# Interactive kinetic sculpture for a public exhibition hall

**Who and why**
- A technology museum wants a centrepiece that visitors feel is alive: a standing machine with a long jointed arm and a head that notices them.
- It turns to quiet voices, follows people who move, and shies away from shouts and violent gestures.
- The works should be on view, not hidden behind covers.

**Volume and cost**
- One piece in the year. A premium commission: skilled handwork is welcome, tooling for series production is not.

**What it must do**
- Tell where a sound comes from, both sideways and in height, and sense people moving.
- Reach at least 3.5 m in front of the arm's root.
- Bring the head from 1 m to at least 4.5 m above the stage.
- Sweep the arm sideways through at least 90°.
- Lift and swing the arm at 30°/s or more.
- Turn the head's listening end by itself at least 30° each way, sideways and up and down, at 150°/s or more.
- Carry only its own sensors: no payload.

**Where it stands**
- Indoors, running through opening hours.
- Footprint within 3.5 x 3.5 m. The stage may be bolted through from below, up to M12.
- At most 250 kg on the stage.
- It must not tip on a 5° slope before it is bolted down.
- It must come apart for transport.

**What it connects to**
- A basement under the stage is free for noisy plant. All lines come up through the stage, at the back of the sculpture.
- The museum supplies a control computer in cabinets. It needs every joint's position and every sensor's signal, and it commands every driven joint.

**Safety**
- A barrier keeps visitors outside the arm's reach.
- If power or control fails, the arm must stay up.
- Its own noise must not drown a visitor's normal voice.

---

**What the arm weighs on its root**

1. **The load case is the arm itself.** I budget 87 kg from the first hinge outward, with its centre 1.6 m out when the arm lies level: 87 × 9.81 × 1.6 = 1.4 kN m. The second case is a sudden stop at speed.

2. **A tripod carries it, not a pedestal.** A 100 kg pedestal on a 1.5 m round base holds 100 × 0.75 = 75 kg m. The arm asks for 87 × (1.6 − 0.75) = 74 kg m, so it would be about to tip. Three legs with the front feet 2.58 m apart need no ballast and don't rock. Each leg bolts to the six-sided body with three M10 screws.

**Moving quietly beside microphones**

3. **Oil, with the pump in the basement.** A 3,000 rpm motor on a 35°/s joint needs about 500:1 of gearing, which whines near the microphones and adds weight far out. Air at 7 bar would need a 126 mm cylinder where oil at 70 bar needs 40 mm. All joints at rated speed together take about 36 L/min, so I ask for 40 L/min at 70 bar.

4. **Plain hinges, arranged like a lobster's claw.** The order is lift, swing, twist, elbow, wrist and nod. A turntable at the root would bear the full 1.4 kN m; on a bearing base of 150 mm that is 9.3 kN. Instead the lift hinge comes first, with its bearings 727 mm apart. The neck has no ram: a tie rod across link 5 turns it with the wrist.

**What each joint has in hand**

5. **A ram on a lever drives each arm joint but the neck.** Torque is piston area × 70 bar × lever. The needs are estimates from the mass budget.
   - Lift, 40 mm bore: 8.8 kN × 0.24 m = 2.1 kN m near level, for 1.4.
   - Swing, 40 mm: at its left end the lever is only 75 mm, so 0.66 kN m, for about 0.55 with the arm raised 45°.
   - Twist, 32 mm: 3.4 kN × 0.113 m = 0.39 kN m at its weaker end, for about 0.25.
   - Elbow, 32 mm: 5.6 kN × 0.074 m = 0.42 kN m at its upper end, for about 0.33.
   - Wrist, two of 20 mm: 1.65 kN × 0.10 m = 0.17 kN m at worst, for about 0.09.
   - Nod, 20 mm: 1.65 kN × 0.038 m = 62 N m at worst, for about 10.
   - Head pan and tilt, 8 mm pistons: 352 N × 18 mm × cos 35° = 5.2 N m, for about 1.

6. **Long rods decide the details.** Taken as one pinned bar 1.13 m long, a 10 mm wrist rod buckles at about 0.8 kN. So two rams share the wrist and only pull. The twist rod is 20 mm: over 0.93 m a 16 mm rod would buckle at 7.6 kN, and the ram can push 6.8 kN at 85 bar.

7. **Bearings are stock sealed ball bearings, two per arm hinge.** Lift and swing have 6305, with a static rating of 11.6 kN for an estimated 8.6 kN in a sudden stop. Twist and elbow have 6204, the smaller hinges 6001.

**Holding the arm up when the oil stops**

8. **Lock valves do the work of brakes.** A servo valve leaks at rest, so each of the six arm valves sits on a plate with lock valves. Shock valves in the same plate open at 85 bar and limit the force of a stop: 8.5 MPa × 1,257 mm² = 10.7 kN in the largest ram. On five of the seven rams only drillings and steel pipe lie between plate and ram. The two wrist rams must be fed by hose across the elbow, so a hose-burst valve sits in each pulling port.

9. **Lift and swing have cushions at both ends of the stroke.** They act only if the controller fails to slow the axis. The other rams have none: a valve stuck open can drive twist and elbow at 15 L/min / 804 mm² = 0.31 m/s against their ends, and faster where the load helps. What that puts into the tubes must be worked out before release; if they can't bear it, these rams need cushions or smaller valves.

**A lattice that is also the look**

10. **Links are welded lattices of S355 tube.** A single fat tube would hide the works and leave each ram pushing on a thin wall. In a lattice the ram's pin can lie where tubes meet. The swing ram's anchor sits on the 45 × 9 mm lift axle, 200 mm from its middle, so a brace meets the axle at 165 mm and takes the thrust off it.

**A head that can place a sound**

11. **Four microphones in a diamond.** One pair lies level and one upright, with faces about 85 mm apart: up to 0.25 ms of delay for the computer to compare. Two Doppler radars with brass horns, about 1 m apart, sense movement. Cameras would need good light.

12. **Two cast vertebrae turn the microphones.** At 180°/s a piston takes 18 mm × 3.14 rad/s × 50 mm² = 0.17 L/min; its valve passes 0.45.

**Lines over moving hinges**

13. Each hose or loom is held on both sides of a hinge, by a tie or by its own fitting, and hangs in a plane square to its axis, so it bends and isn't wrung. Linear potentiometers beside the rams and two small rotary ones in the head report position. The linear ones hang on ball joints and take no side load.

**Making one**

- Tubes: sawn, notched and TIG welded in a jig. Notched ends stop short of the node, which avoids feather edges.
- Bosses, hubs, pins, pistons, glands: turned. Bearing seats are bored in line after welding.
- Barrels: turned from tube, port boss welded on, honed, end block welded on last over a relieved bore.
- Gussets, tabs, arms, covers: cut from plate.
- Valve blocks and manifolds: milled and drilled.
- Vertebrae and microphone stalk: lost-wax castings in A356, whose curved forks would be slow to mill.
- Bought: bearings, rod ends, eight servo valves, lock plates, five filters, potentiometers, microphones, radars, fittings.

**Putting it together**

1. Stand up the legs and bolt on the body.
2. Fit the couplings and sockets at the rear foot, then the body's filters.
3. For each joint outward: pin the ram's base, hang the link on its two hinge pins with shims, then pin the rod.
4. Fit the wrist manifold over the elbow once link 3 hangs.
5. Fit the head's valves, amplifier, vertebrae, microphones and radars.
6. Lay hoses and looms, flush, bleed, and tune one joint at a time.

For service, the twist ram's pipe, valve and tees must come off before that ram can leave the lattice.

**Check against the brief**

- Reach 3.5 m: met, 0.62 + 3.39 = 4.0 m to the microphones.
- Head height 1 to 4.5 m: met. With lift and elbow at their upper ends it reaches about 5.3 m. Downward it could touch the floor, so the controller must stop it.
- Sweep 90°: met, 100°.
- Swing 30°/s: met with the arm level; its rated 45°/s takes 9.5 L/min of the valve's 15. Not shown at the left end with the arm raised: if the arm outgrows its budget by 206 / 185, the load takes 0.61 / 0.66 × 70 = 65 bar, which leaves 5 for valve and lines.
- Lift 30°/s: missed at full level reach. The load takes 46 bar, the valve then passes about 15 × √(24 / 70) = 9 L/min, and that gives some 28°/s. With the arm drawn in it is rated at 35°/s. The lift needs a servo valve of 20 L/min, which passes 20 × √(24 / 70) = 11.7 L/min at that load, for some 37°/s. Should the arm outgrow its budget as the whole does below, by 206 / 185, the load takes 51 bar and some 33°/s is left, less what the lines cost, so the speed must be measured. Stuck open, this valve would also drive the arm a third faster into the cushions.
- Head ±30° at 150°/s: met, ±35° at 180°/s.
- Sound direction and movement sensing: to be tested.
- No payload: met.
- Works on view: met; one small plate covers the top of the swing hinge.
- Running through opening hours: to be tested. The arm's walls are chosen to keep the welds' stress range to some 60 MPa, an estimate. How many moves they last at that has still to be worked out from their fatigue class.
- Bolts through the stage: met, each foot has an M12 thread.
- Footprint: met, 2.76 × 3.05 m over the feet.
- 250 kg: to be weighed. The budget is 185 kg; a closer sum of the tubes gives some 206 kg without hoses.
- 5° slope: met on estimated masses, about 10° with the arm out to the left.
- Comes apart: met, by bolted legs and pinned links.
- Lines at the rear foot, signals and commands for the computer: met.
- Arm stays up: missed while the cushions are short, as a valve stuck open may then break a tube; for twist and elbow, which have no cushions, this has still to be worked out. In a power cut, to be tested: the lock valves should hold it after a short slip on the shock valves. The head's two small axes have no locks and may droop; the museum must be asked whether they may.
- Barrier: open. It isn't in the model yet, and must be laid out beyond the arm's full reach, which is 4.0 m or more from the lift hinge, with room for a visitor's outstretched arm.
- Noise: to be tested.
- Cost: not costed.

Weak spots still open:
- The swing has little in hand at its left end with the arm raised. Its torque must be worked out again from the weighed links; if it falls short, the ram needs a longer lever or a larger bore.
- With warm oil and the piston lying to one side of its play, a cushioned stop behind a valve of 15 L/min may put 17 kN into the ram (an estimate, to be tested), just over the 16 kN (1.5 × 10.7) that the tubes are sized for. A lift valve of 20 L/min would make that 17 × 20 / 15 = 23 kN or more, so it may go in only with new cushions. I can't leave this so, as a tube that gives way drops the arm: before release the cushions must be changed to keep the worst stop, with the lift's larger valve stuck open, within 10.7 kN, measured on a ram before the arm runs. On the way down that valve passes 20 × √((70 + 46) / 70) = 26 L/min, for some 80°/s (1.42 rad/s) and ½ × 87 × 1.6² × 1.42² = 225 J; the arm's weight takes 5.8 of the 10.7 kN, so the lift's lower cushion must be well over 225 / 4.9 = 46 mm long, where it now has some 15. The cushions' length, and how their gap narrows along it, have still to be worked out. Neither the new cushions nor the lift's larger valve is in the model yet: it still has the short cushions and a lift valve of 15 L/min.
- A burst valve shuts at 3.2 L/min, so a slow hose leak lets the wrist sink. Each pulling port needs a piloted lock valve instead, with a shock valve on the ram's side of it, which the model doesn't have yet.

design.py (build123d, millimetres) builds the pieces and their assembly, and ends with product, the parts list, where each made piece names the folder of its shop programs. Its other words: bodies: what moves as one, the first standing still; joins: how the copies of a body hold; joints: a tree, each at 0 in the pose drawn; stops: copies that meet at the end of a range; loops: pins that close a linkage; followers: pushed along until they touch; cables: drawn only; order: each copy with the way it comes from, and how far; show: about six seconds of the product at work; yearly: how many are made in a year; spec: the ratings, loads, sizes and flows of such a product; drives: what moves each axis; tools: tool points with their payload. Part 1 of 6:

FILE: design.py
"""The a hydraulic lattice arm on a tripod, with a listening head."""

import math
from dataclasses import dataclass
from functools import cache
from typing import NamedTuple

from build123d import *


# ---------------------------------------------------------------- sizes

# Pose as drawn, degrees from each hinge's straight position, and the travel from there.
POSE = dict(lift=0, swing=57, twist=0, elbow=-39, wrist=2, neck=4, nod=35, pan=0, tilt=-10)
TRAVEL = dict(lift=(-15, 45), swing=(-95, 5), twist=(-50, 20), elbow=(-30, 50), wrist=(-47, 33), nod=(-65, 15), pan=(-35, 35), tilt=(-25, 45))  # the neck follows the wrist
SPEED = dict(lift=35, swing=45, twist=45, elbow=50, wrist=60, nod=60, pan=180, tilt=180)
OIL_BAR, RELIEF_BAR, RETURN_BAR = 70, 85, 3

# Steel tube and rod: outside diameter, wall (0 is solid). Walls
POST, BEAM, HEAVY, CHORD, STRUT = (40, 5), (32, 3), (25, 3), (22, 3), (20, 2.5)
BRACE, LIGHT, THIN, STAY, WIRE = (16, 2), (14, 1.5), (12, 1.5), (12, 2), (5, 0)
# The walls of the arm bear every ram at the setting of its shock valve with 1.5 in hand, and keep the welds' stress range to some 60 MPa over the whole travel of lift and swing.
AXLE, MIDDLE_AXLE, SLIM_AXLE, STUB, GIRDER = (45, 9), (28, 5), (20, 4), (36, 8), (32, 7)
NECK, SLIM_NECK, SPAR, WEB, MAST = (30, 6), (25, 6), (34, 4), (28, 3), (22, 6)
SWING_NECK, SWING_BRACE, LIFT_BRACE = (34, 8), (28, 7), (25, 5)
KEEL_CHORD, LONG_CHORD = (22, 3.5), (16, 3)  # under link 4, where a sudden stop puts them in thrust
NOTCH_PLAY = 0.1  # a notch is cut this much wider than the tube that it sits on
STOP_SHORT = 0.35  # diameters by which a notched end stops short of its node, so that it has no feather edge
BLUNT = {"Left leg strut 2": 10, "Right leg strut 1": 8, "Right leg strut 2": 10, "Left leg brace 5": 23, "Right leg brace 4": 31, "Head left rod 7": 5, "Head right rod 7": 5}  # mm short at the first end
BLUNT_TIPS = {"Head left rod 6": 7.1}  # the same at the last end: it stands square on its boss
TWINS = {"Body neck 2": ("Body neck 1", 180), "Link 1 neck 2": ("Link 1 neck 1", 0), **dict.fromkeys(("Link 3 neck 2", "Link 4 neck 1", "Link 4 neck 2"), ("Link 3 neck 1", 0)),
         "Link 4 neck 4": ("Link 4 neck 3", 0), "Link 5 spoke 2": ("Link 5 spoke 1", 0), "Link 5 strut 2": ("Link 5 strut 1", 180), "Fork post 2": ("Fork post 1", 0), "Fork bar 3": ("Fork bar 2", 0),
         "Head axle 1": ("Link 5 axle 1", 0), "Head post 2": ("Head post 1", 0), "Head strut 2": ("Head strut 1", 214)}  # members that are one more copy of another, turned so far about themselves
PAIRS = {"Link 5 strut 3": ("Link 5 strut 1", 180), "Fork arm 3": ("Fork arm 1", 0), "Fork arm 4": ("Fork arm 2", 5),  # the same, where one piece is notched to fit both places
         **{f"Head right rod {k}": (f"Head left rod {k}", turn) for k, turn in {1: 352, 2: 202, 3: 224, 4: 207, 5: 238, 6: 238, 8: 165, 10: 48, 11: 21, 13: 165}.items()}}
RUN_ON = 0.8  # diameters by which the first tube of a free corner runs past it
EDGE, SEAL_LEAD = 0.5, 2  # lead-in chamfer of turned pieces; its length where a seal passes, which makes 14 degrees
EDGE_BREAK = 0.3  # milled round the faces of blocks, manifolds and the hub plate; smaller plates, end blocks and clevises are tumbled. All are drawn square

# Body: a six-sided double pyramid round an upright post.
APEX_Z, HUB_Z, HUB_PLATE_Z = 2480, 1890, 1845
SHOULDER, FRONT, REAR = (700, 0, 2060), (370, -675, 2145), (260, 690, 2070)  # right side; the left is its mirror
APEX_D, APEX_BELOW, APEX_ABOVE = 60, 36, 20
CORNER_D, CORNER_BELOW, CORNER_ABOVE = 40, 24, 28
HUB_PLATE_D, HUB_PLATE_T, HUB_BOLT_R = 240, 12, 80
HUB_VENT_D = 20  # vents the post
PAD_D, PAD_T, LEG_BOSS_D, LEG_BOSS_L, LEG_BOLT = 48, 14, 40, 64, 10
FOOT_D, FOOT_T, FOOT_BOSS_D, FOOT_H, FOOT_NODE = 180, 14, 48, 62, 28
FLOOR_BOLT, FLOOR_BOLT_IN = 12, 22  # up through the stage into each foot

# Legs: three chords a, b, c through rings 1 to 3. No two legs are alike.
LEFT_LEG = dict(a1=(-965, -640, 1475), b1=(-615, -740, 1350), c1=(-810, -275, 1220),
                a2=(-1130, -965, 1000), b2=(-885, -1030, 885), c2=(-1050, -745, 725),
                a3=(-1350, -1410, 455), b3=(-1195, -1465, 365), c3=(-1325, -1275, 260), foot=(-1525, -2030, FOOT_NODE))
RIGHT_LEG = dict(a1=(830, -270, 1415), b1=(525, -735, 1470), c1=(330, -195, 1260),
                 a2=(915, -915, 965), b2=(605, -910, 895), c2=(785, -510, 710),
                 a3=(1010, -1420, 445), b3=(850, -1420, 395), c3=(955, -1280, 245), foot=(1055, -2140, FOOT_NODE))
REAR_LEG = dict(a1=(170, 630, 1350), b1=(-170, 630, 1350), c1=(0, 335, 1275),
                a2=(100, 660, 890), b2=(-100, 660, 890), c2=(0, 475, 860), foot=(-15, 730, FOOT_H))
REAR_FOOT_SPREAD = 11
LEG_BEARING = dict(left=-148, right=-32, rear=90)  # of each leg's bolt in the hub plate
SERVICE_R, SERVICE_BEARINGS, SERVICE_HOLE = 62, (100, 145, 190, 235), 32  # of the couplings and sockets over the rear foot
SHELF_R, SHELF_T, SHELF_PAST = 84, 6, 20  # the shelf that carries them runs so many degrees past the outer ones

# Arm. Each link has its own frame: Z along the hinge that carries it, X toward its far end.
LIFT_AT = (0, -750, FRONT[2])
SWING_AT = (620, -90, 0)
TWIST_AT, TWIST_BEARING, TWIST_RISE = (775, 0, -295), -61, 15
ELBOW_AT, ELBOW_ROLL = (320, 125, 455), 12
WRIST_AT = (1115, 0, 0)
NECK_AT = (625, 0, -54)
NOD_AT = (298, 0, -49)
LINK_2 = dict(corner=(-40, -295, 65), top=(255, -250, 5), side=(300, 110, 65), keel=(345, -190, -230))
LINK_3_POST_X, LINK_3_POST_Y, LINK_3_POST_Z = -475, (-125, 90), 30  # from the elbow
LINK_4_KEEL, LINK_4_NODE, LINK_4_END = (620, -175, 12), 140, 222
LINK_5_SIDE = 132
FORK = dict(top=(109, 140, 6), low=(125, 140, -90))
TIE_BASE, TIE_TIP, TIE_D = (1091, -48, -124), (-25, -139, 6), 14  # its pins on link 4 and on the fork; it stays 40 degrees off its dead point
NOD_ANCHOR = (32, 0, 109)
GUSSET_T, GUSSET_TOE = 3, 5
FIN_L, FIN_TOE, FIN_IN, FIN_RAKE, FIN_R = 60, 6, 12, 14, 5  # the dark plate behind each post of the fork, with a rod round its edge
COVER_L, COVER_TAIL, COVER_T, COVER_SCREW_R, COVER_SCREWS = 130, 56, 3, 33, 3  # the plate over the swing hinge


class Hinge(NamedTuple):
    name: str
    bearing: str
    bore: float
    race: float  # outside of the inner ring
    outside: float
    width: float
    housing_d: float
    housing_l: float
    axle: tuple
    pilot: float
    screw: int
    screw_l: float
    node: float = 28  # from a housing's face to where the struts meet the axle


LARGE_HINGE = Hinge("Large", "6305", 25, 36.6, 62, 17, 76, 38, AXLE, 16, 10, 50)  # static rating 11.6 kN, for 8.6 in a sudden stop
MIDDLE_HINGE = Hinge("Middle", "6204", 20, 28.8, 47, 14, 60, 32, MIDDLE_AXLE, 13, 8, 40, 32)  # 6.5 kN, for 5.9
SMALL_HINGE = Hinge("Small", "6001", 12, 17.1, 28, 8, 36, 22, SLIM_AXLE, 9, 5, 25)
HUB_FLANGE, SHIM, HUB_PILOT, PIN_HEAD, RACE_GAP = 7, 1, 8, 4, 0.1
BEARING_PRESS = 0.015  # M7 seats
HINGES = dict(  # size, half the gap between the housings, reach of the necks that carry them
    lift=(LARGE_HINGE, 355, 75), swing=(LARGE_HINGE, 260, 75), twist=(MIDDLE_HINGE, 218, 60),
    elbow=(MIDDLE_HINGE, 176, 60), wrist=(SMALL_HINGE, 141, 50), neck=(SMALL_HINGE, 67, 0), nod=(SMALL_HINGE, 141, 0))


class Eye(NamedTuple):
    """A male rod end (ISO 12240-4, series K), with its clevis and pin."""
    name: str
    pin: int
    head: float
    width: float
    rim: float
    length: float
    thread: float  # the least that the standard gives
    screwed_in: float
    base_in: float  # at a ram's base: the lock nut and the potentiometer's arm take the rest of the thread
    clevis_d: float
    slot: float  # below the pin
    node: float  # from the pin to where the struts meet
    shank: float  # from the pin to the clevis's foot
    clip: tuple  # DIN 6799: groove, outside, thickness


LARGE_EYE = Eye("Large", 12, 32, 16, 12, 54, 32, 16, 23, 36, 30, 46, 70, (9, 18.5, 1.1))
MIDDLE_EYE = Eye("Middle", 10, 28, 14, 10.5, 48, 28, 14, 20, 32, 24, 38, 58, (8, 16, 1))
SMALL_EYE = Eye("Small", 6, 20, 9, 6.8, 36, 21, 10, 14, 22, 18, 30, 54, (5, 11, 0.7))
SLOT_PLAY, PIN_PLAY = 0.4, 0.05


class Valve(NamedTuple):
    """A servo valve on its ISO 10372 face, and the sandwich plate with lock and shock valves that goes under it."""
    name: str
    size: str
    flow: float  # L/min at 70 bar across it
    grams: float
    body: tuple
    cap: tuple
    circle: float
    port: float
    screws: tuple
    screw: tuple
    pin: tuple  # place and diameter of the locating pin's hole
    lock: tuple  # name, height, across the flats of its cartridges, grams
    block_l: float  # of the ram's end block that carries it
    tee: int  # thread of P and T there


LARGE_VALVE = Valve("Large servo valve", "02", 15, 370, (54, 44, 22), (30, 22), 15.9, 5, (42.9, 34.1), (5, 30), (-9.9, 12.7, 3.5), ("Large lock valve", 30, 14, 320), 54, 14)
SMALL_VALVE = Valve("Servo valve", "01", 6.8, 220, (44, 38, 20), (26, 20), 12.2, 3.2, (23.8, 26.2), (4, 25), (-7.1, 7.1, 2.5), ("Lock valve", 25, 10, 170), 36, 10)
HEAD_VALVE = SMALL_VALVE._replace(name="Head servo valve", flow=0.45)  # a head piston takes 0.17 L/min at full speed
BURST_FLOW, BURST_L = 3.2, 20  # a wrist ram's hose-burst valve shuts at a third over the ram's full speed
LOCATING_PIN_L, LOCATING_PLAY = 2.5, 0.5


class Ram(NamedTuple):
    name: str
    bore: float
    od: float
    rod: float
    eye: Eye
    piston: float  # its length without the tail
    nose: float  # of the gland
    gland_thread: tuple
    valve: Valve
    stroke: float = 0
    cushioned: bool = False
    bushed: bool = False  # the rod's seal is too small to be folded into a closed groove


LARGE_RAM = Ram("Large", 40, 50, 20, LARGE_EYE, 31, 0, (44, 1.5), LARGE_VALVE, 247, cushioned=True)
MIDDLE_RAM = Ram("Middle", 32, 40, 16, MIDDLE_EYE, 22, 8, (36, 1.5), LARGE_VALVE)
SLIM_RAM = Ram("Slim", 20, 28, 10, SMALL_EYE, 14, 5, (24, 1), SMALL_VALVE, bushed=True)
RAMS = dict(  # each piston bottoms some 3 mm past the end of its axis's travel; the long twist rod is thicker against buckling
    lift=LARGE_RAM, swing=LARGE_RAM, twist=MIDDLE_RAM._replace(stroke=177, rod=20),
    elbow=MIDDLE_RAM._replace(stroke=161), wrist=SLIM_RAM._replace(stroke=214), nod=SLIM_RAM._replace(stroke=90))
CAP_SPIGOT, RELIEF = 4, 3
BLOCK_RECESS, WELD_LAND, BLOCK_TOP, FRONT_PORT_DOWN, SIDE_PORT_DOWN = 2, 5, 21, 9, 14  # an end block's top above the barrel, and its ports under that
GLAND_LAND, GLAND_SPIGOT, GLAND_THREAD, GLAND_FLANGE, GUIDE_PRESS = 2.5, 10, 9, 7, 0.05
MOUTH_STEP, MOUTH_THREAD = 1, 10.5  # the barrel is this much wider where the front port and the gland's ring lie, and under the end block's weld
CUSHION_L, PORT_GROOVE = 12, 4  # the honed land past a cushioned ram's front port, and the groove that this port opens into
RING_STEP, RING_FLOAT, RING_LIFT, RING_RECESS, RING_HOLE = 3, 0.6, 2, 2, 3  # its cushion ring: wider seat, play across and along, recess and holes
SEAL_CORD, SEAL_DEPTH, SEAL_WIDTH = 1.8, 1.5, 2.5  # the gland's O-ring, which doesn't slide
PISTON_SEALS = {40: (32.5, 3.2), 32: (24.5, 3.2), 20: (15.1, 2.2)}  # ISO 7425-1: the groove's diameter and width for each bore
ROD_SEALS = {20: (27.5, 3.2), 16: (23.5, 3.2), 10: (15, 2.2)}  # ISO 7425-2, for each rod
ROD_SEAL_AT, WIPER_DEPTH, WIPER_CASE, WIPER_W, WIPER_PRESS, SEAL_GRIP = 12, 3, 3, 4.5, 0.1, 0.4
ROD_PLAY, PISTON_PLAY, STUD = 0.07, 0.08, 1.25  # the rod takes 0.03 of chrome; its stud is so many diameters long
ROD_FLATS, FLATS_L, NECK_STEP = {20: 17, 16: 14, 10: 9}, 8, 0.5  # for a spanner, on a neck that the seals slip over
SLEEVE_D, SLEEVE_L = 24, 110  # evens up the two wrist rams
SLEEVE_THREAD, SLEEVE_STUD, SLEEVE_IN, TOMMY_D = 8, 26, 16, 6  # the rod's stud in it, which sets 4 either way
POT_OFFSETS = dict(Large=41, Middle=41, Slim=30)  # from a ram's axis to its potentiometer's
POT_D, POT_ROD, POT_ARM_T, POT_OVER, POT_PLUG = 16, 4, 3, 45, (10, 10, 45)  # the plug's diameter, height and place along the body
POT_STROKES = dict(lift=275, swing=275, twist=225, elbow=200, wrist=225, nod=100)  # they are sold in steps of 25 mm
BALL_JOINT_D, BALL_JOINT_L, BALL_JOINT_STUD = 9, 22, 8
CLAMP_T, CLAMP_WALL, CLAMP_EAR, CLAMP_GAP = 8, 4, 9, 1
CLAMPED = dict(lift=8, twist=50, wrist=8)  # on a long rod the potentiometer's arm is a clamp, so far off the gland when the piston bottoms
PIPE_D, PIPE_WALL, PIPE_R, PIPE_SET, PIPE_STRAIGHT = 8, 1, 24, 20, 30  # from a ram's valve block to its front port: radius and angle of its two bends
PIPE_NUT, PIPE_NUT_L, PIPE_IN, BANJO_H, BANJO_REACH = 17, 14, 12, 18, 28
LEVERS = dict(lift=(240, -105), swing=(160, -102), twist=(150, -107), elbow=(125, -52), nod=(67, 72))  # radius, bearing in the link
ELBOW_VALVE_LEAN = 41  # degrees from upright: the valve passes between a brace and a strut of link 3, however the barrel rolls on its rod ends
ELBOW_THRUST = 192  # link 4's clevis points at its ram in mid travel
LIFT_ANCHOR_Z, SWING_ANCHOR_Z, TWIST_ANCHOR, TWIST_ANCHOR_L, ELBOW_ANCHOR_Y = 1975, 200, 0.4, 78, -40
ANCHOR_SLOTS = dict(lift=27, swing=18.5, elbow=22)  # below the pin
SWING_THRUST_Z, HEAD_NODE = 165, 42  # where a brace meets the lift axle beside the swing anchor; where the head's struts meet its lever

PORTS = {5: (0.8, 4), 10: (1, 8), 14: (1.5, 12), 18: (1.5, 12)}  # ISO 9974-1, flat-faced: pitch, length of the stud.
HEXAGONS = {5: (7, 3, 2), 10: (14, 6, 4.5), 14: (19, 6, 8), 18: (24, 6, 11), 22: (27, 8, 12)}  # of each thread's fitting: across flats, height, bore
HOSE_BORES = {19: 12.7, 16: 9.5, 14: 8, 12: 6.4, 10: 4.8, 8: 6, 5: 2}  # for each outside diameter; all bear 160 bar and more, but for the 8 mm drains, which see only the return's pressure
FERRULE_WALL, HOSE_IN, HOSE_PLAY = 1.5, 5, 0.2
PULL_DIP = 50  # degrees by which the hose elbow of a wrist ram points down, into its hose's loop
TEE_TURNS = {"swing T": -25, "twist P": 70, "twist T": -70, "nod P": -21, "nod T": 21}  # degrees on its stud, from along its ram
BULKHEAD_PITCH, BULKHEAD_L, BULKHEAD_NUT = 1.5, 34, (30, 7)
BULKHEAD_THREAD, SOCKET_D, SOCKET_L = 22, 22, 30
VALVE_PLUG, SADDLE = 24, 5
PORT_BOSS_D, PORT_BOSS_H = 18, 16
MANIFOLD_L, MANIFOLD_W, MANIFOLD_H, MANIFOLD_Y, MANIFOLD_PORTS, BRACKET_T = 200, 40, 56, 45, 55, 6
MANIFOLD_SCREW = (85, 45)  # in the upper corners of its front
DRAIN_Y, DRAIN_Z, DRAIN_D = 12, 17, 5  # its return gallery, and the drillings that the wrist rams fill through
FILTER_D, FILTER_L, FILTER_HEAD_D, FILTER_HEAD_H, FILTER_SCREWS = 76, 100, 60, 44, 36
FILTER_PORT, FILTER_PORT_D, FILTER_PORT_DOWN, FILTER_PORT_OUT = 18, 26, 28, 32
TAB_W, TAB_REACH, TAB_T = 60, 46, 4

# Head: X forward, Y up, Z along the nod hinge. Right side; the left is its mirror.
OUTRIGGER = dict(root=(40, -5, -113), o1=(140, 45, -255), o2=(55, -15, -280), o3=(105, -80, -250))
CHIN, CHIN_D, CHIN_L = (35, -110, 0), 16, 30
HORN_AT, HORN_TOE, HORN_RISE = (280, -95, -477), 33, 14
GUIDE_W, GUIDE_H, FLANGE, FLANGE_SCREWS, FLANGE_T = 22.86, 10.16, 42, (31, 32.5), 5  # WR-90 waveguide; UG-39 flange, whose screws stand closer along the broad wall
MOUTH_W, MOUTH_H, HORN_L, HORN_T, HORN_BEND = 74, 78, 75, 0.8, 1
EAR, TIP_D, TIP_L = 31, 14, 20
KEEL_X, KEEL_Y, KEEL_T = (-104, 52), (-84, -4), 8
VERTEBRA_AT, VERTEBRA_PITCH, VERTEBRA_PIN = (40, -40, 0), 84, 6
TONGUE, WING, EYE_R, CHEEK, SHANK, FACE_BACK, FORK_PLAY, ROOT_R = 12, 24, 8, 12, 28, 15, 0.4, 1
PLUNGER_D, PLUNGER_L, PLUNGER_TAIL, PLUNGER_ARM, PLUNGER_BORE_L, PLUNGER_PLAY, SWIVEL = 8, 48, 2, 16.5, 45.5, 0.04, 35
LINER_D, LINER_L, PLUNGER_LAND, PLUNGER_GROOVE, PLUNGER_CORD = 12, 30, 18, (5.5, 2), 1.5
WEAR_PAD_D, WEAR_PAD_SHANK, WEAR_PAD_IN, WEAR_PAD_ARM, WING_FACE, WING_T, PRESS = 8, 5, 6, 18, 3, 10, 0.03
BUSH_D, BUSH_L, BUSH_PLAY, VERTEBRA_PIN_L = 8, 5, 0.04, 35
HEAD_POT_D, HEAD_POT_H, HEAD_POT_LUG, POT_COLLAR_D, POT_COLLAR_H = 16, 6, 19, 14, 5
STALK_L, STALK_R, PRONG_R, PRONG_SPLAY, PRONG_D, PRONG_L, PRONG_IN = 67, 18, 11, 17, 5, 100, 8
CROTCH_W, CROTCH_L, CROTCH_R = 7, 26, 0.8  # the stalk forks between its prongs
MIC_D, MIC_L = 50, 24
HEAD_MANIFOLD_AT, HEAD_MANIFOLD_L, HEAD_MANIFOLD_H, HEAD_VALVE_PITCH, HEAD_MANIFOLD_SCREWS = (-50, -32), 100, 26, 48, 84
BOARD_AT, BOARD_L, BOARD_W, BOARD_T, BOARD_SCREWS, STANDOFF_L = (-50, -48), 80, 60, 1.6, (70, 50), 8
CLIP_POST_AT, CLIP_POST_L, CLIP_W, CLIP_T, CLIP_REACH, CLIP_TURN = (-96, -12), 35, 9, 1.2, 11, 15  # two P-clips on a post take the pull of the looms off the board's plugs
LOOM_D, LOOM_PITCH = 6, 6.1

BOARD_PLUGS = {"power": (-33, -8), "signal": (-33, 8), "tilt valve": (-20, 25), "pan valve": (-10, 25), "pan pot": (4, 25), "tilt pot": (18, 25), "radar w": (-12, -25), "radar e": (8, -25),
               "microphone 0": (35, -13.5), "microphone 1": (35, -4.5), "microphone 2": (35, 4.5), "microphone 3": (35, 13.5)}

COARSE = {3: 0.5, 4: 0.7, 5: 0.8, 6: 1, 8: 1.25, 10: 1.5, 12: 1.75}
CLEARANCE = {3: 3.4, 4: 4.5, 5: 5.5, 6: 6.6, 8: 9, 10: 11}
SCREW_HEAD = {3: (5.5, 2.5), 4: (7, 3), 5: (8.5, 4), 6: (10, 5), 8: (13, 6), 10: (16, 8)}  # ISO 4762: head, key
THIN_NUT = {4: (7, 2), 6: (10, 3), 8: (13, 4), 10: (16, 5), 12: (18, 6)}  # ISO 4035: across flats, height
DRILL_POINT = 118

X, Y, Z, O = Vector(1, 0, 0), Vector(0, 1, 0), Vector(0, 0, 1), Vector(0, 0, 0)
UP = (Align.CENTER, Align.CENTER, Align.MIN)


# Laying-up of each weldment in its jig: the piece, the side that it comes from (+Z, -Z: along itself), how far, and what it is then welded to.
WELDING = {
    "Left leg": [
        ("Foot-1", (-1, -1, -1), 30),
        ("Leg boss-1", (-1, -1, -1), 1550),
        ("Leg pad-1", (-1, -1, -1), 30),
        ("Leg pad-2", (-1, -1, -1), 30),
        ("Left leg chord 1-1", (-1, -1, -1), 140, "Leg pad-1"),
        ("Left leg chord 2-1", (-1, -1, -1), 150, "Left leg chord 1-1"),
        ("Left leg chord 4-1", (1, 1, 1), 2120, "Foot-1"),
        ("Left leg chord 3-1", (0, 1, -1), 70, "Left leg chord 2-1", "Left leg chord 4-1"),
        ("Left leg strut 1-1", (1, 1, -1), 40, "Left leg chord 1-1"),
        ("Left leg chord 9-1", (-2, -1, -3), 240, "Leg boss-1", "Left leg strut 1-1"),
        ("Left leg strut 2-1", (1, -3, -1), 660, "Left leg chord 1-1"),
        ("Left leg rung 3-1", (-1, -2, -3), 1240, "Left leg chord 1-1"),
        ("Left leg rung 2-1", (1, -1, 0), 480, "Left leg chord 9-1", "Left leg rung 3-1"),
        ("Left leg strut 3-1", (1, -2, 1), 180, "Left leg chord 9-1", "Leg boss-1"),
        ("Left leg rung 1-1", (1, -1, 0), 500, "Left leg chord 2-1", "Left leg strut 2-1", "Left leg rung 2-1"),
        ("Left leg chord 5-1", "+Z", 1170, "Leg pad-2", "Left leg rung 1-1", "Left leg strut 2-1", "Left leg strut 3-1"),
        ("Left leg brace 1-1", (1, -1, -1), 470, "Left leg chord 2-1"),
        ("Left leg brace 2-1", (-1, 1, -2), 80, "Left leg chord 2-1"),
        ("Left leg brace 3-1", (1, -3, -2), 290, "Left leg brace 2-1"),
        ("Left leg rung 4-1", (1, -1, -1), 460, "Left leg chord 2-1", "Left leg chord 3-1"),
        ("Left leg chord 6-1", (1, -2, -1), 200, "Left leg brace 1-1", "Left leg brace 3-1", "Left leg chord 5-1", "Left leg rung 4-1"),
        ("Left leg chord 8-1", (2, 2, 1), 280, "Foot-1", "Left leg chord 4-1"),
        ("Left leg rung 7-1", (1, 2, 2), 2160, "Left leg chord 3-1", "Left leg chord 4-1", "Left leg chord 8-1"),
        ("Left leg brace 4-1", (2, -1, -1), 410, "Left leg chord 3-1"),
        ("Left leg chord 7-1", (2, 1, -2), 120, "Left leg brace 4-1", "Left leg chord 6-1", "Left leg chord 8-1", "Left leg rung 4-1", "Left leg rung 7-1"),
        ("Left leg rung 6-1", (-1, 1, -3), 100, "Left leg rung 4-1"),
        ("Left leg rung 5-1", "+Z", 360, "Left leg brace 3-1", "Left leg rung 6-1"),
        ("Left leg chord 10-1", (-1, 1, -2), 40, "Left leg brace 2-1", "Left leg brace 3-1", "Left leg chord 9-1", "Left leg rung 2-1", "Left leg rung 5-1", "Left leg rung 6-1"),
        ("Left leg rung 8-1", (-1, 1, -1), 50, "Left leg rung 7-1"),
        ("Left leg rung 9-1", (-2, 3, 0), 40, "Left leg chord 3-1", "Left leg rung 8-1"),
        ("Left leg chord 12-1", (0, 1, 0), 180, "Foot-1", "Left leg chord 4-1", "Left leg chord 8-1", "Left leg rung 8-1", "Left leg rung 9-1"),
        ("Left leg brace 5-1", (1, 1, -1), 220, "Left leg chord 3-1"),
        ("Left leg brace 6-1", (3, 3, -2), 80, "Left leg brace 5-1", "Left leg chord 7-1"),
        ("Left leg chord 11-1", (-1, 2, -2), 40, "Left leg brace 5-1", "Left leg brace 6-1", "Left leg chord 10-1", "Left leg chord 12-1", "Left leg rung 5-1", "Left leg rung 8-1", "Left leg rung 9-1"),
    ],
    "Right leg": [
        ("Foot-2", (-1, -1, -1), 30),
        ("Leg boss-2", (-1, -1, -1), 30),
        ("Leg pad-3", (-1, -1, -1), 590),
        ("Leg pad-4", (-1, -1, -1), 30),
        ("Right leg chord 1-1", (-1, -1, -1), 860, "Leg pad-3"),
        ("Right leg chord 2-1", (-1, -1, -1), 320, "Right leg chord 1-1"),
        ("Right leg chord 4-1", (1, 1, 1), 150, "Foot-2"),
        ("Right leg chord 3-1", (1, 1, -1), 70, "Right leg chord 2-1", "Right leg chord 4-1"),
        ("Right leg strut 2-1", (-1, -3, -1), 990, "Right leg chord 1-1", "Right leg chord 2-1"),
        ("Right leg rung 1-1", "+Z", 750, "Right leg chord 2-1", "Right leg strut 2-1"),
        ("Right leg strut 3-1", (0, -3, 2), 430, "Leg boss-2"),
        ("Right leg chord 5-1", "+Z", 1130, "Leg pad-4", "Right leg strut 2-1", "Right leg strut 3-1"),
        ("Right leg rung 4-1", (-1, -1, -1), 370, "Right leg chord 2-1", "Right leg chord 3-1"),
        ("Right leg brace 1-1", (0, -1, 1), 370, "Right leg chord 2-1"),
        ("Right leg chord 6-1", "+Z", 640, "Right leg brace 1-1", "Right leg chord 5-1", "Right leg rung 4-1"),
        ("Right leg chord 8-1", (-3, 3, 1), 190, "Foot-2", "Right leg chord 4-1"),
        ("Right leg rung 7-1", (-1, 3, 2), 260, "Right leg chord 4-1", "Right leg chord 8-1"),
        ("Right leg brace 4-1", (-1, 1, -1), 140, "Right leg chord 3-1"),
        ("Right leg chord 7-1", (-3, 1, -2), 40, "Right leg brace 4-1", "Right leg chord 6-1", "Right leg chord 8-1", "Right leg rung 4-1"),
        ("Right leg rung 2-1", (-1, 1, -1), 340, "Right leg rung 1-1", "Right leg strut 3-1"),
        ("Right leg rung 3-1", (-1, 3, -1), 40, "Right leg strut 2-1"),
        ("Right leg strut 1-1", (-2, 1, -1), 80, "Right leg rung 3-1", "Right leg chord 1-1"),
        ("Right leg chord 9-1", "+Z", 660, "Leg boss-2", "Right leg strut 1-1"),
        ("Right leg rung 5-1", (1, 1, -1), 140, "Right leg rung 4-1"),
        ("Right leg rung 6-1", (1, 2, -1), 80, "Right leg chord 2-1", "Right leg rung 5-1"),
        ("Right leg brace 2-1", (1, 2, -1), 30, "Right leg chord 2-1"),
        ("Right leg brace 3-1", (-2, 3, -2), 150, "Right leg chord 6-1", "Right leg rung 2-1"),
        ("Right leg chord 10-1", (-1, 2, -3), 40, "Right leg brace 2-1", "Right leg brace 3-1", "Right leg chord 9-1", "Right leg rung 2-1", "Right leg rung 3-1", "Right leg rung 5-1"),
        ("Right leg rung 8-1", (1, 1, -1), 140, "Right leg chord 7-1"),
        ("Right leg rung 9-1", (3, 2, -1), 30, "Right leg rung 7-1", "Right leg rung 8-1"),
        ("Right leg chord 12-1", "-Z", 860, "Foot-2", "Right leg chord 4-1", "Right leg chord 8-1", "Right leg rung 8-1", "Right leg rung 9-1"),
        ("Right leg brace 6-1", (1, 2, -1), 270, "Right leg chord 7-1"),
        ("Right leg brace 5-1", (1, 1, -1), 60, "Right leg chord 3-1", "Right leg brace 6-1"),
        ("Right leg chord 11-1", (1, 2, -3), 40, "Right leg brace 5-1", "Right leg brace 6-1", "Right leg chord 10-1", "Right leg chord 12-1", "Right leg rung 5-1", "Right leg rung 6-1", "Right leg rung 8-1"),
    ],
    "Rear leg": [
        ("Rear foot-1", (-1, -1, -1), 30),
        ("Leg boss-3", (-1, -1, -1), 30),
        ("Leg pad-5", (-1, -1, -1), 30),
        ("Leg pad-6", (-1, -1, -1), 30),
        ("Rear leg chord 1-1", (-1, 1, -1), 230, "Leg boss-3"),
        ("Rear leg chord 2-1", (-1, 1, -1), 270, "Rear leg chord 1-1"),
        ("Rear leg chord 3-1", (-3, 2, 0), 190, "Rear foot-1", "Rear leg chord 2-1"),
        ("Rear leg strut 1-1", (1, 1, -1), 100, "Leg boss-3", "Rear leg chord 1-1"),
        ("Rear leg rung 3-1", (0, 1, -2), 1050, "Rear leg strut 1-1"),
        ("Rear leg rung 2-1", (-3, 2, 0), 150, "Rear leg rung 3-1"),
        ("Rear leg strut 2-1", (-1, 1, 1), 140, "Rear leg rung 2-1", "Leg boss-3", "Rear leg chord 1-1", "Rear leg strut 1-1"),
        ("Rear leg strut 3-1", (1, 1, -1), 250, "Rear leg strut 2-1"),
        ("Rear leg rung 1-1", (1, 3, -3), 210, "Rear leg strut 3-1"),
        ("Rear leg chord 4-1", (2, 1, -2), 70, "Leg pad-5", "Rear leg strut 1-1", "Rear leg strut 3-1"),
        ("Rear leg rung 6-1", (1, 1, -1), 210, "Rear leg chord 2-1"),
        ("Rear leg brace 1-1", (2, 2, 1), 230, "Rear leg chord 2-1"),
        ("Rear leg chord 5-1", (1, 1, -1), 130, "Rear leg brace 1-1", "Rear leg chord 4-1", "Rear leg rung 1-1", "Rear leg rung 6-1"),
        ("Rear leg chord 6-1", (-2, 3, 0), 160, "Rear foot-1", "Rear leg chord 5-1"),
        ("Rear leg rung 5-1", (-3, 2, 0), 170, "Rear leg chord 2-1", "Rear leg chord 3-1"),
        ("Rear leg rung 4-1", (-3, 2, 0), 230, "Rear leg chord 5-1", "Rear leg chord 6-1", "Rear leg rung 5-1"),
        ("Rear leg chord 9-1", (-2, 1, 1), 140, "Rear foot-1"),
        ("Rear leg brace 3-1", (-3, 1, 2), 360, "Rear leg chord 5-1"),
        ("Rear leg brace 2-1", (-3, 1, 2), 160, "Rear leg chord 2-1", "Rear leg brace 3-1"),
        ("Rear leg chord 8-1", (-3, 2, 1), 130, "Rear leg brace 2-1", "Rear leg brace 3-1", "Rear leg chord 9-1", "Rear leg rung 1-1", "Rear leg rung 4-1"),
        ("Rear leg chord 7-1", (-3, 2, 0), 80, "Leg pad-6", "Rear leg chord 8-1", "Rear leg strut 2-1", "Rear leg strut 3-1"),
        ("Service shelf-1", (-4, 1, 0), 120, "Rear foot-1"),
    ],
    "Body": [
        ("Hub plate-1", "+Z", 30),
        ("Large housing-1", (-1, -2, 1), 30),
        ("Large housing-2", (3, -2, 0), 30),
        ("Body neck 1-2", (1, 2, 0), 60, "Large housing-2"),
        ("Corner boss-1", (0, 3, 1), 80, "Body neck 1-2"),
        ("Body rim 4-1", (1, 2, 0), 40, "Corner boss-1"),
        ("Corner boss-2", (1, 2, 0), 30, "Body rim 4-1"),
        ("Body neck 1-1", (0, 2, 1), 70, "Large housing-1"),
        ("Body beam 1-1", "-Z", 760, "Body neck 1-1", "Body neck 1-2", "Corner boss-1"),
        ("Body spoke 2-1", (-3, 1, 2), 80, "Corner boss-2"),
        ("Body spoke 1-1", (-1, 1, 0), 410, "Body beam 1-1", "Body rim 4-1", "Body spoke 2-1", "Corner boss-1"),
        ("Body spoke 4-1", (-1, 0, 0), 150, "Body beam 1-1", "Body spoke 1-1"),
        ("Body post 1-1", "+Z", 90, "Body spoke 1-1", "Body spoke 2-1", "Body spoke 4-1", "Hub plate-1"),
        ("Body rafter 1-1", (0, 1, 2), 100, "Body beam 1-1", "Body rim 4-1", "Body spoke 1-1", "Corner boss-1"),
        ("Body rafter 2-1", (0, 0, 1), 70, "Body rim 4-1", "Body spoke 2-1", "Corner boss-2"),
        ("Body rafter 4-1", (0, 1, 2), 70, "Body beam 1-1", "Body spoke 4-1"),
        ("Apex boss-1", "+Z", 50, "Body post 1-1", "Body rafter 1-1", "Body rafter 2-1", "Body rafter 4-1"),
        ("Body spoke 3-1", (0, 2, 1), 120, "Body post 1-1"),
        ("Body rim 5-1", (0, 1, 0), 80, "Body rafter 2-1", "Body spoke 2-1", "Body spoke 3-1", "Corner boss-2"),
        ("Body rafter 3-1", (-2, 3, 3), 60, "Apex boss-1", "Body rim 5-1", "Body spoke 3-1"),
        ("Corner boss-3", (0, 1, 0), 30, "Body rafter 3-1", "Body rim 5-1", "Body spoke 3-1"),
        ("Corner boss-4", "+Z", 110, "Body beam 1-1", "Body neck 1-1", "Body rafter 4-1", "Body spoke 4-1"),
        ("Body spoke 5-1", "-Z", 130, "Body post 1-1", "Body spoke 4-1"),
        ("Body rim 2-1", "-Z", 750, "Body rafter 4-1", "Body spoke 4-1", "Corner boss-4"),
        ("Body rafter 5-1", (0, 0, 1), 60, "Apex boss-1", "Body rim 2-1", "Body spoke 5-1"),
        ("Corner boss-5", "+Z", 70, "Body rafter 5-1", "Body rim 2-1", "Body spoke 5-1"),
        ("Body spoke 6-1", (-1, 0, 0), 150, "Body post 1-1", "Body spoke 3-1"),
        ("Body rim 1-1", "-Z", 510, "Corner boss-3"),
        ("Body rafter 6-1", (-1, 1, 2), 50, "Apex boss-1", "Body rafter 3-1", "Body spoke 6-1"),
        ("Body rim 3-1", (-1, 3, 0), 60, "Body rafter 5-1", "Body rafter 6-1", "Body spoke 5-1", "Body spoke 6-1", "Corner boss-5"),
        ("Corner boss-6", "+Z", 70, "Body rafter 6-1", "Body rim 1-1", "Body rim 3-1", "Body spoke 6-1"),
        ("Lift anchor-1", "+Z", 430, "Body post 1-1"),
        ("Filter tab-2", (1, 0, -2), 100, "Body rim 2-1"),
        ("Filter tab-1", (1, 0, 0), 60, "Body rim 4-1"),
    ],
    "Link 1": [
        ("Large clevis-1", "+Z", 30),
        ("Link 1 brace 2-1", "+Z", 30, "Large clevis-1"),
        ("Link 1 brace 3-1", (0, 1, -1), 30, "Large clevis-1"),
        ("Link 1 axle 1-1", (0, 1, 0), 30, "Link 1 brace 2-1", "Link 1 brace 3-1"),
        ("Large hub-2", "+Z", 40, "Link 1 axle 1-1"),
        ("Large hub-1", "+Z", 40, "Link 1 axle 1-1"),
        ("Top housing-1", (1, 0, 0), 30),
        ("Link 1 strut 1-1", (0, 0, 1), 110, "Link 1 axle 1-1"),
        ("Link 1 brace 4-1", (0, 0, -1), 110, "Link 1 axle 1-1", "Link 1 strut 1-1"),
        ("Link 1 strut 2-1", (0, 0, -1), 110, "Link 1 axle 1-1", "Link 1 brace 4-1", "Link 1 strut 1-1"),
        ("Link 1 strut 4-1", (2, -1, 0), 60, "Link 1 axle 1-1", "Link 1 brace 3-1", "Link 1 strut 2-1"),
        ("Link 1 brace 1-1", (0, -2, 1), 50, "Large clevis-1", "Link 1 strut 4-1"),
        ("Link 1 strut 3-1", (1, 0, 0), 120, "Link 1 axle 1-1", "Link 1 brace 1-1", "Link 1 strut 1-1", "Link 1 strut 4-1"),
        ("Large housing-3", (3, -2, 0), 30),
        ("Link 1 neck 1-1", (0, 1, 0), 40, "Top housing-1"),
        ("Link 1 neck 1-2", (0, -1, 0), 40, "Large housing-3"),
        ("Link 1 post 1-1", "+Z", 600, "Link 1 brace 1-1", "Link 1 brace 4-1", "Link 1 neck 1-1", "Link 1 neck 1-2", "Link 1 strut 1-1", "Link 1 strut 2-1", "Link 1 strut 3-1", "Link 1 strut 4-1"),
        ("Swing anchor-1", "+Z", 350, "Link 1 axle 1-1"),
        ("Link 1 gusset-2", (1, 0, 0), 120, "Link 1 strut 2-1", "Link 1 strut 4-1"),
        ("Link 1 gusset-1", (1, 0, 0), 120, "Link 1 strut 1-1", "Link 1 strut 3-1"),
        ("Tube cap 34-2", "+Z", 30, "Link 1 post 1-1"),
        ("Tube cap 34-1", "+Z", 30, "Link 1 post 1-1"),
    ],
    "Link 2": [
        ("Link 2 axle 2-1", "+Z", 30),
        ("Middle hub-2", "+Z", 40, "Link 2 axle 2-1"),
        ("Middle hub-1", "+Z", 40, "Link 2 axle 2-1"),
        ("Link 2 chord 7-1", (-2, -1, 2), 30, "Link 2 axle 2-1"),
        ("Link 2 strut 6-1", (0, 1, -2), 30, "Link 2 chord 7-1"),
        ("Link 2 brace 2-1", (0, 1, 0), 30, "Link 2 chord 7-1", "Link 2 strut 6-1"),
        ("Link 2 brace 3-1", (0, 1, -1), 40, "Link 2 brace 2-1", "Link 2 strut 6-1"),
        ("Link 2 strut 4-1", (0, 1, 1), 50, "Link 2 axle 2-1", "Link 2 brace 2-1", "Link 2 brace 3-1", "Link 2 chord 7-1"),
        ("Link 2 chord 3-1", (-1, 1, 0), 60, "Link 2 axle 2-1", "Link 2 brace 2-1", "Link 2 brace 3-1", "Link 2 strut 4-1"),
        ("Link 2 strut 2-1", (-3, 1, -2), 30, "Link 2 brace 2-1", "Link 2 brace 3-1", "Link 2 chord 3-1"),
        ("Link 2 brace 4-1", (-2, -1, 1), 30, "Link 2 brace 2-1", "Link 2 strut 2-1"),
        ("Link 2 chord 2-1", (0, 2, 3), 40, "Link 2 brace 2-1", "Link 2 brace 4-1", "Link 2 chord 3-1", "Link 2 strut 2-1"),
        ("Link 2 chord 5-1", (-2, 0, -1), 80, "Link 2 axle 2-1", "Link 2 brace 3-1", "Link 2 chord 7-1", "Link 2 strut 4-1", "Link 2 strut 6-1"),
        ("Link 2 strut 5-1", (-1, -1, -2), 50, "Link 2 axle 2-1", "Link 2 chord 3-1"),
        ("Link 2 chord 4-1", (-2, -2, -3), 40, "Link 2 brace 3-1", "Link 2 chord 5-1", "Link 2 strut 5-1", "Link 2 strut 6-1"),
        ("Link 2 brace 1-1", (-1, 0, 0), 60, "Link 2 brace 2-1", "Link 2 chord 4-1", "Link 2 strut 6-1"),
        ("Link 2 chord 6-1", (-1, -2, 2), 40, "Link 2 brace 1-1", "Link 2 chord 7-1", "Link 2 strut 6-1"),
        ("Link 2 strut 3-1", (-3, 1, 3), 80, "Link 2 brace 1-1", "Link 2 brace 2-1", "Link 2 chord 6-1", "Link 2 chord 7-1"),
        ("Link 2 axle 1-1", (-1, 0, 0), 30, "Link 2 brace 1-1", "Link 2 chord 2-1", "Link 2 chord 4-1", "Link 2 strut 2-1", "Link 2 strut 3-1", "Link 2 strut 5-1"),
        ("Large hub-4", "+Z", 50, "Link 2 axle 1-1"),
        ("Large hub-3", "+Z", 40, "Link 2 axle 1-1"),
        ("Link 2 stub 1-1", (-1, -1, 0), 70, "Link 2 axle 1-1", "Link 2 brace 4-1"),
        ("Large clevis-2", (-1, 0, 0), 40, "Link 2 brace 4-1", "Link 2 stub 1-1"),
        ("Link 2 brace 6-1", (-1, -1, 1), 70, "Large clevis-2", "Link 2 axle 1-1", "Link 2 stub 1-1"),
        ("Link 2 chord 1-1", (-1, -1, 2), 70, "Link 2 axle 1-1", "Link 2 brace 6-1", "Link 2 chord 6-1", "Link 2 strut 3-1"),
        ("Link 2 brace 5-1", (-1, -1, -1), 80, "Large clevis-2", "Link 2 axle 1-1"),
        ("Link 2 strut 1-1", (-1, -1, -2), 60, "Link 2 axle 1-1", "Link 2 brace 5-1", "Link 2 chord 1-1"),
        ("Twist anchor-1", (1, -1, -3), 260, "Link 2 chord 1-1"),
        ("Filter tab-3", (1, -3, 1), 40, "Link 2 chord 7-1"),
        ("Link 2 side gusset-1", (0, 2, -1), 40, "Link 2 chord 3-1", "Link 2 strut 2-1"),
        ("Link 2 corner gusset-1", "-Z", 70, "Link 2 chord 6-1", "Link 2 strut 1-1"),
        ("Tube cap 36-1", "+Z", 30, "Link 2 chord 1-1"),
    ],
    "Link 3": [
        ("Link 3 axle 1-1", "+Z", 30),
        ("Middle hub-4", "+Z", 40, "Link 3 axle 1-1"),
        ("Middle hub-3", "+Z", 40, "Link 3 axle 1-1"),
        ("Middle housing-1", (-2, -1, -2), 30),
        ("Middle housing-2", "+Z", 30),
        ("Middle clevis-1", "+Z", 30),
        ("Link 3 neck 1-1", (3, -1, -1), 130, "Middle housing-1"),
        ("Link 3 strut 3-1", (2, -1, -2), 160, "Link 3 axle 1-1"),
        ("Link 3 strut 2-1", (1, -1, -1), 100),
        ("Link 3 strut 4-1", (2, 1, -1), 210, "Link 3 axle 1-1", "Link 3 strut 2-1", "Link 3 strut 3-1"),
        ("Link 3 strut 5-1", (3, 0, -1), 60, "Link 3 axle 1-1", "Link 3 strut 4-1"),
        ("Link 3 brace 4-1", (-1, 2, -2), 30, "Link 3 axle 1-1", "Link 3 strut 5-1"),
        ("Link 3 brace 3-1", (0, 0, -1), 580, "Link 3 axle 1-1", "Link 3 brace 4-1", "Link 3 strut 3-1", "Link 3 strut 4-1"),
        ("Link 3 brace 2-1", (0, 1, -2), 200, "Link 3 brace 3-1", "Link 3 strut 2-1"),
        ("Link 3 post 1-1", (0, 0, -1), 40, "Link 3 brace 2-1", "Link 3 brace 3-1", "Link 3 brace 4-1", "Link 3 strut 2-1", "Link 3 strut 4-1", "Link 3 strut 5-1"),
        ("Link 3 neck 1-2", (1, 0, -1), 40, "Middle housing-2"),
        ("Link 3 stub 1-1", (0, 1, 0), 160, "Middle clevis-1"),
        ("Link 3 strut 1-1", (0, 0, -1), 50, "Link 3 post 1-1"),
        ("Link 3 brace 1-1", (-1, 3, -3), 60, "Link 3 post 1-1", "Link 3 strut 1-1"),
        ("Link 3 brace 6-1", (-3, -1, 2), 240, "Link 3 brace 1-1", "Link 3 post 1-1"),
        ("Link 3 beam 1-1", "+Z", 620, "Link 3 brace 1-1", "Link 3 brace 2-1", "Link 3 brace 6-1", "Link 3 neck 1-1", "Link 3 neck 1-2", "Link 3 strut 1-1", "Link 3 strut 2-1", "Link 3 strut 3-1", "Link 3 stub 1-1"),
        ("Link 3 brace 5-1", (-1, -3, 0), 80, "Link 3 post 1-1", "Link 3 strut 1-1", "Link 3 strut 2-1", "Link 3 stub 1-1", "Middle clevis-1"),
        ("Elbow anchor-1", "+Z", 450, "Link 3 post 1-1"),
        ("Manifold bracket-2", (-1, 3, -1), 50, "Link 3 axle 1-1"),
        ("Manifold bracket-1", (0, 2, -1), 70, "Link 3 axle 1-1"),
        ("Filter tab-5", (1, -2, 0), 100, "Link 3 beam 1-1"),
        ("Filter tab-4", (1, -3, 1), 120, "Link 3 beam 1-1"),
        ("Tube cap 32-4", "+Z", 30, "Link 3 post 1-1"),
        ("Tube cap 32-3", "+Z", 30, "Link 3 post 1-1"),
        ("Tube cap 32-2", "+Z", 100, "Link 3 beam 1-1", "Link 3 strut 3-1"),
        ("Tube cap 32-1", "+Z", 30, "Link 3 beam 1-1"),
    ],
    "Link 4": [
        ("Middle housing-3", "+Z", 30),
        ("Middle housing-4", "+Z", 30),
        ("Small housing-1", "+Z", 30),
        ("Small housing-2", "+Z", 30),
        ("Link 4 chord 3-1", (0, 1, 0), 60),
        ("Link 4 chord 4-1", (0, 0, -1), 80, "Link 4 chord 3-1"),
        ("Link 4 chord 6-1", (1, -3, 0), 70, "Link 4 chord 4-1"),
        ("Link 4 chord 5-1", (0, -1, 0), 60, "Link 4 chord 3-1", "Link 4 chord 6-1"),
        ("Link 4 strut 1-1", (0, -2, -1), 60, "Link 4 chord 5-1"),
        ("Middle clevis-2", (0, -2, -3), 30, "Link 4 strut 1-1"),
        ("Link 3 neck 1-3", (1, 0, 1), 50, "Middle housing-3"),
        ("Link 3 neck 1-4", (2, -1, 0), 150, "Middle housing-4"),
        ("Link 4 strut 2-1", (-3, 0, -1), 130, "Link 4 chord 6-1", "Middle clevis-2"),
        ("Link 4 beam 1-1", "+Z", 450, "Link 4 chord 3-1", "Link 4 chord 4-1", "Link 4 chord 5-1", "Link 4 chord 6-1", "Link 3 neck 1-3", "Link 3 neck 1-4", "Link 4 strut 1-1", "Link 4 strut 2-1"),
        ("Link 4 neck 3-1", (0, 1, 0), 30, "Small housing-1"),
        ("Link 4 neck 3-2", (0, -1, 0), 40, "Small housing-2"),
        ("Link 4 post 1-1", "+Z", 340, "Link 4 chord 3-1", "Link 4 chord 4-1", "Link 4 neck 3-1", "Link 4 neck 3-2"),
        ("Link 4 brace 1-1", (-1, -2, 0), 360, "Link 4 chord 3-1", "Link 4 chord 4-1", "Link 4 post 1-1"),
        ("Link 4 chord 2-1", (0, -1, 0), 40, "Link 4 brace 1-1", "Link 4 chord 5-1", "Link 4 chord 6-1", "Link 4 post 1-1"),
        ("Link 4 chord 1-1", (0, 1, 0), 310, "Link 4 chord 2-1", "Middle clevis-2"),
        ("Wrist anchor-1", (1, 0, 2), 50, "Link 4 beam 1-1"),
        ("Wrist anchor-2", (1, 0, -1), 60, "Link 4 beam 1-1"),
        ("Link 4 bracket 1-1", (0, 0, -1), 40, "Link 4 post 1-1"),
        ("Link 4 bracket 2-1", (0, 1, -1), 120, "Link 4 bracket 1-1", "Link 4 post 1-1"),
        ("Link 4 bracket 3-1", (0, 0, -1), 60, "Link 4 brace 1-1", "Link 4 chord 2-1"),
        ("Small clevis-1", (1, 1, -2), 30, "Link 4 bracket 1-1", "Link 4 bracket 2-1", "Link 4 bracket 3-1"),
        ("Tube cap 20-2", "+Z", 30, "Link 4 post 1-1"),
        ("Tube cap 20-1", "+Z", 30, "Link 4 post 1-1"),
        ("Tube cap 32-6", "+Z", 30, "Link 4 beam 1-1"),
        ("Tube cap 32-5", "+Z", 30, "Link 4 beam 1-1"),
    ],
    "Link 5": [
        ("Link 5 chord 1-1", "+Z", 30),
        ("Link 5 chord 2-1", (0, -1, -1), 30, "Link 5 chord 1-1"),
        ("Link 5 chord 5-1", (0, 0, -1), 30, "Link 5 chord 2-1"),
        ("Link 5 chord 4-1", (0, 3, -2), 30, "Link 5 chord 5-1"),
        ("Link 5 chord 6-1", (0, 2, 1), 30, "Link 5 chord 4-1", "Link 5 chord 5-1"),
        ("Link 5 chord 3-1", (-14, 3, 2), 140, "Link 5 chord 1-1", "Link 5 chord 2-1", "Link 5 chord 6-1"),
        ("Link 5 axle 1-1", (-1, 0, 0), 30, "Link 5 chord 1-1", "Link 5 chord 4-1"),
        ("Small hub-2", "+Z", 30, "Link 5 axle 1-1"),
        ("Small hub-1", "+Z", 30, "Link 5 axle 1-1"),
        ("Small housing-3", (1, 0, 0), 30, "Link 5 chord 1-1", "Link 5 chord 2-1", "Link 5 chord 3-1"),
        ("Small housing-4", (1, 0, 0), 30, "Link 5 chord 4-1", "Link 5 chord 5-1", "Link 5 chord 6-1"),
        ("Link 5 spoke 1-1", (-1, 2, -3), 80, "Link 5 axle 1-1"),
        ("Small clevis-2", (-2, 1, 0), 40, "Link 5 chord 3-1", "Link 5 chord 6-1", "Link 5 spoke 1-1"),
        ("Link 5 spoke 1-2", (-1, -2, -3), 80, "Link 5 axle 1-1"),
        ("Small clevis-3", (-3, -2, 0), 30, "Link 5 chord 2-1", "Link 5 chord 5-1", "Link 5 spoke 1-2"),
        ("Link 5 strut 1-1", (0, -1, 0), 80, "Link 5 axle 1-1", "Small clevis-3"),
        ("Link 5 strut 1-2", (-1, -1, -1), 50, "Link 5 axle 1-1", "Small clevis-3"),
        ("Link 5 strut 1-3", (0, 1, 0), 80, "Link 5 axle 1-1", "Small clevis-2"),
    ],

    "Fork": [
        ("Fork axle 1-1", "+Z", 30),
        ("Small hub-4", "+Z", 30, "Fork axle 1-1"),
        ("Small hub-3", "+Z", 30, "Fork axle 1-1"),
        ("Small housing-5", (2, -1, 0), 30),
        ("Small housing-6", (1, 2, 0), 30),
        ("Fork arm 1-2", (-2, 2, 1), 40, "Small housing-6"),
        ("Fork arm 2-2", (-1, 0, -2), 40, "Fork arm 1-2", "Small housing-6"),
        ("Fork post 1-1", (-1, 0, 0), 30, "Fork arm 1-2", "Fork arm 2-2"),
        ("Fork arm 1-1", (-2, -2, 1), 30, "Small housing-5"),
        ("Fork arm 2-1", (-1, 0, -1), 40, "Fork arm 1-1", "Small housing-5"),
        ("Fork bar 1-1", (0, -1, 3), 50, "Fork post 1-1"),
        ("Fork post 1-2", "+Z", 140, "Fork arm 1-1", "Fork arm 2-1", "Fork bar 1-1"),
        ("Fork bar 2-1", (2, 0, 1), 60, "Fork axle 1-1"),
        ("Fork bar 2-2", (2, 0, -1), 170, "Fork axle 1-1"),
        ("Fork stay 1-1", (-2, 0, -3), 80, "Fork bar 1-1", "Fork post 1-2"),
        ("Fork stay 4-1", (-2, 0, -3), 80, "Fork bar 1-1", "Fork post 1-1"),
        ("Fork stay 2-1", (0, 1, -3), 60, "Fork post 1-2", "Fork stay 1-1"),
        ("Fork stay 5-1", (-1, -1, -3), 60, "Fork post 1-1", "Fork stay 4-1"),
        ("Fork mast 1-1", "+Z", 140, "Fork bar 2-1", "Fork bar 2-2", "Fork stay 1-1", "Fork stay 2-1", "Fork stay 4-1", "Fork stay 5-1"),
        ("Fork stay 3-1", (0, 1, 2), 40, "Fork bar 1-1", "Fork post 1-2", "Fork stay 1-1"),
        ("Fork stay 6-1", (0, -1, 3), 40, "Fork bar 1-1", "Fork post 1-1", "Fork stay 4-1"),
        ("Small clevis-4", "+Z", 40, "Fork mast 1-1", "Fork stay 3-1", "Fork stay 6-1"),
        ("Fork stub 1-1", (-1, 0, 0), 30, "Fork post 1-2", "Fork stay 1-1"),
        ("Fork prop 1-1", (-1, -3, 0), 50, "Fork axle 1-1"),
        ("Small clevis-5", (-2, -2, -1), 30, "Fork prop 1-1", "Fork stub 1-1"),
        ("Fork fin-2", (-3, 1, 0), 30, "Fork post 1-1"),
        ("Fork fin-1", (-3, 0, -2), 100, "Fork post 1-2"),
        ("Fin rim-2", (-2, 0, 1), 30, "Fork fin-2"),
        ("Fin rim-1", (-3, 1, 0), 30, "Fork fin-1"),
        ("Tube cap 16-4", "+Z", 30, "Fork post 1-2"),
        ("Tube cap 16-3", "+Z", 30, "Fork post 1-2"),
        ("Tube cap 16-2", "+Z", 30, "Fork post 1-1"),
        ("Tube cap 16-1", "+Z", 30, "Fork post 1-1"),
        ("Tube cap 22-1", "+Z", 50, "Fork mast 1-1"),
    ],
    "Head": [
        ("Link 5 axle 1-2", "+Z", 30),
        ("Small hub-6", "+Z", 30, "Link 5 axle 1-2"),
        ("Small hub-5", "+Z", 30, "Link 5 axle 1-2"),
        ("Head lever-1", (1, 2, 0), 30, "Link 5 axle 1-2"),
        ("Chin boss-1", (1, -1, 0), 30),
        ("Head strut 1-2", (0, 3, -2), 60, "Head lever-1", "Link 5 axle 1-2"),
        ("Head strut 4-1", (0, 0, -1), 60, "Chin boss-1", "Link 5 axle 1-2"),
        ("Head left rod 1-2", (1, 0, -1), 40, "Head lever-1", "Head strut 1-2"),
        ("Head left rod 13-2", (-2, -1, 0), 70, "Head left rod 1-2"),
        ("Head left rod 3-2", (-1, -2, -2), 50),
        ("Head right rod 7-1", (-1, 3, -3), 50, "Head left rod 3-2", "Head strut 1-2"),
        ("Head right rod 9-1", (1, -2, 0), 40, "Chin boss-1", "Head left rod 1-2", "Head left rod 13-2", "Head strut 4-1"),
        ("Head left rod 10-2", (1, 0, -3), 30, "Head left rod 3-2"),
        ("Head left rod 2-2", (2, 0, -1), 30, "Head left rod 1-2"),
        ("Head left rod 4-2", (-1, -2, -2), 30, "Head left rod 10-2", "Head left rod 2-2", "Head left rod 3-2"),
        ("Head right rod 12-1", (1, -1, 0), 90, "Head left rod 10-2", "Head right rod 9-1"),
        ("Head left rod 11-2", (0, -1, 0), 30, "Head right rod 12-1", "Head left rod 4-2"),
        ("Head left rod 8-2", (0, -1, 0), 100, "Head left rod 3-2"),
        ("Head left rod 5-2", (0, -1, 0), 40, "Chin boss-1", "Head left rod 8-2", "Head right rod 9-1", "Head strut 4-1"),
        ("Head left rod 6-2", (2, -3, -1), 30, "Head left rod 4-2", "Head left rod 5-2"),
        ("Tip boss-1", (1, -1, -2), 30, "Head left rod 2-2", "Head left rod 4-2", "Head left rod 6-2"),
        ("Head strut 1-1", (0, 3, 2), 60, "Head lever-1", "Link 5 axle 1-2"),
        ("Keel plate-1", "+Z", 150, "Link 5 axle 1-2"),
        ("Head strut 3-1", (0, -1, 0), 60, "Chin boss-1", "Link 5 axle 1-2"),
        ("Head left rod 1-1", (3, 1, 2), 40, "Head lever-1", "Head strut 1-1"),
        ("Head left rod 13-1", (-1, -2, 2), 50, "Head left rod 1-1"),
        ("Head left rod 3-1", (-2, -3, 3), 50),
        ("Head left rod 7-1", (-1, 3, 3), 50, "Head left rod 3-1", "Head strut 1-1"),
        ("Head left rod 9-1", (3, -3, 1), 40, "Head left rod 1-1", "Head left rod 13-1", "Head strut 3-1"),
        ("Head left rod 10-1", (1, 0, 3), 30, "Head left rod 3-1"),
        ("Head left rod 2-1", (2, 0, 1), 30, "Head left rod 1-1"),
        ("Head left rod 4-1", (-1, -2, 2), 30, "Head left rod 10-1", "Head left rod 2-1", "Head left rod 3-1"),
        ("Head left rod 12-1", (1, -3, 0), 170, "Head left rod 10-1", "Head left rod 2-1", "Head left rod 9-1"),
        ("Head left rod 11-1", (0, -1, 0), 50, "Head left rod 12-1", "Head left rod 3-1", "Head left rod 4-1"),
        ("Head left rod 8-1", (0, -1, 0), 100, "Head left rod 3-1"),
        ("Head left rod 5-1", (0, -1, 0), 30, "Chin boss-1", "Head left rod 8-1", "Head strut 3-1"),
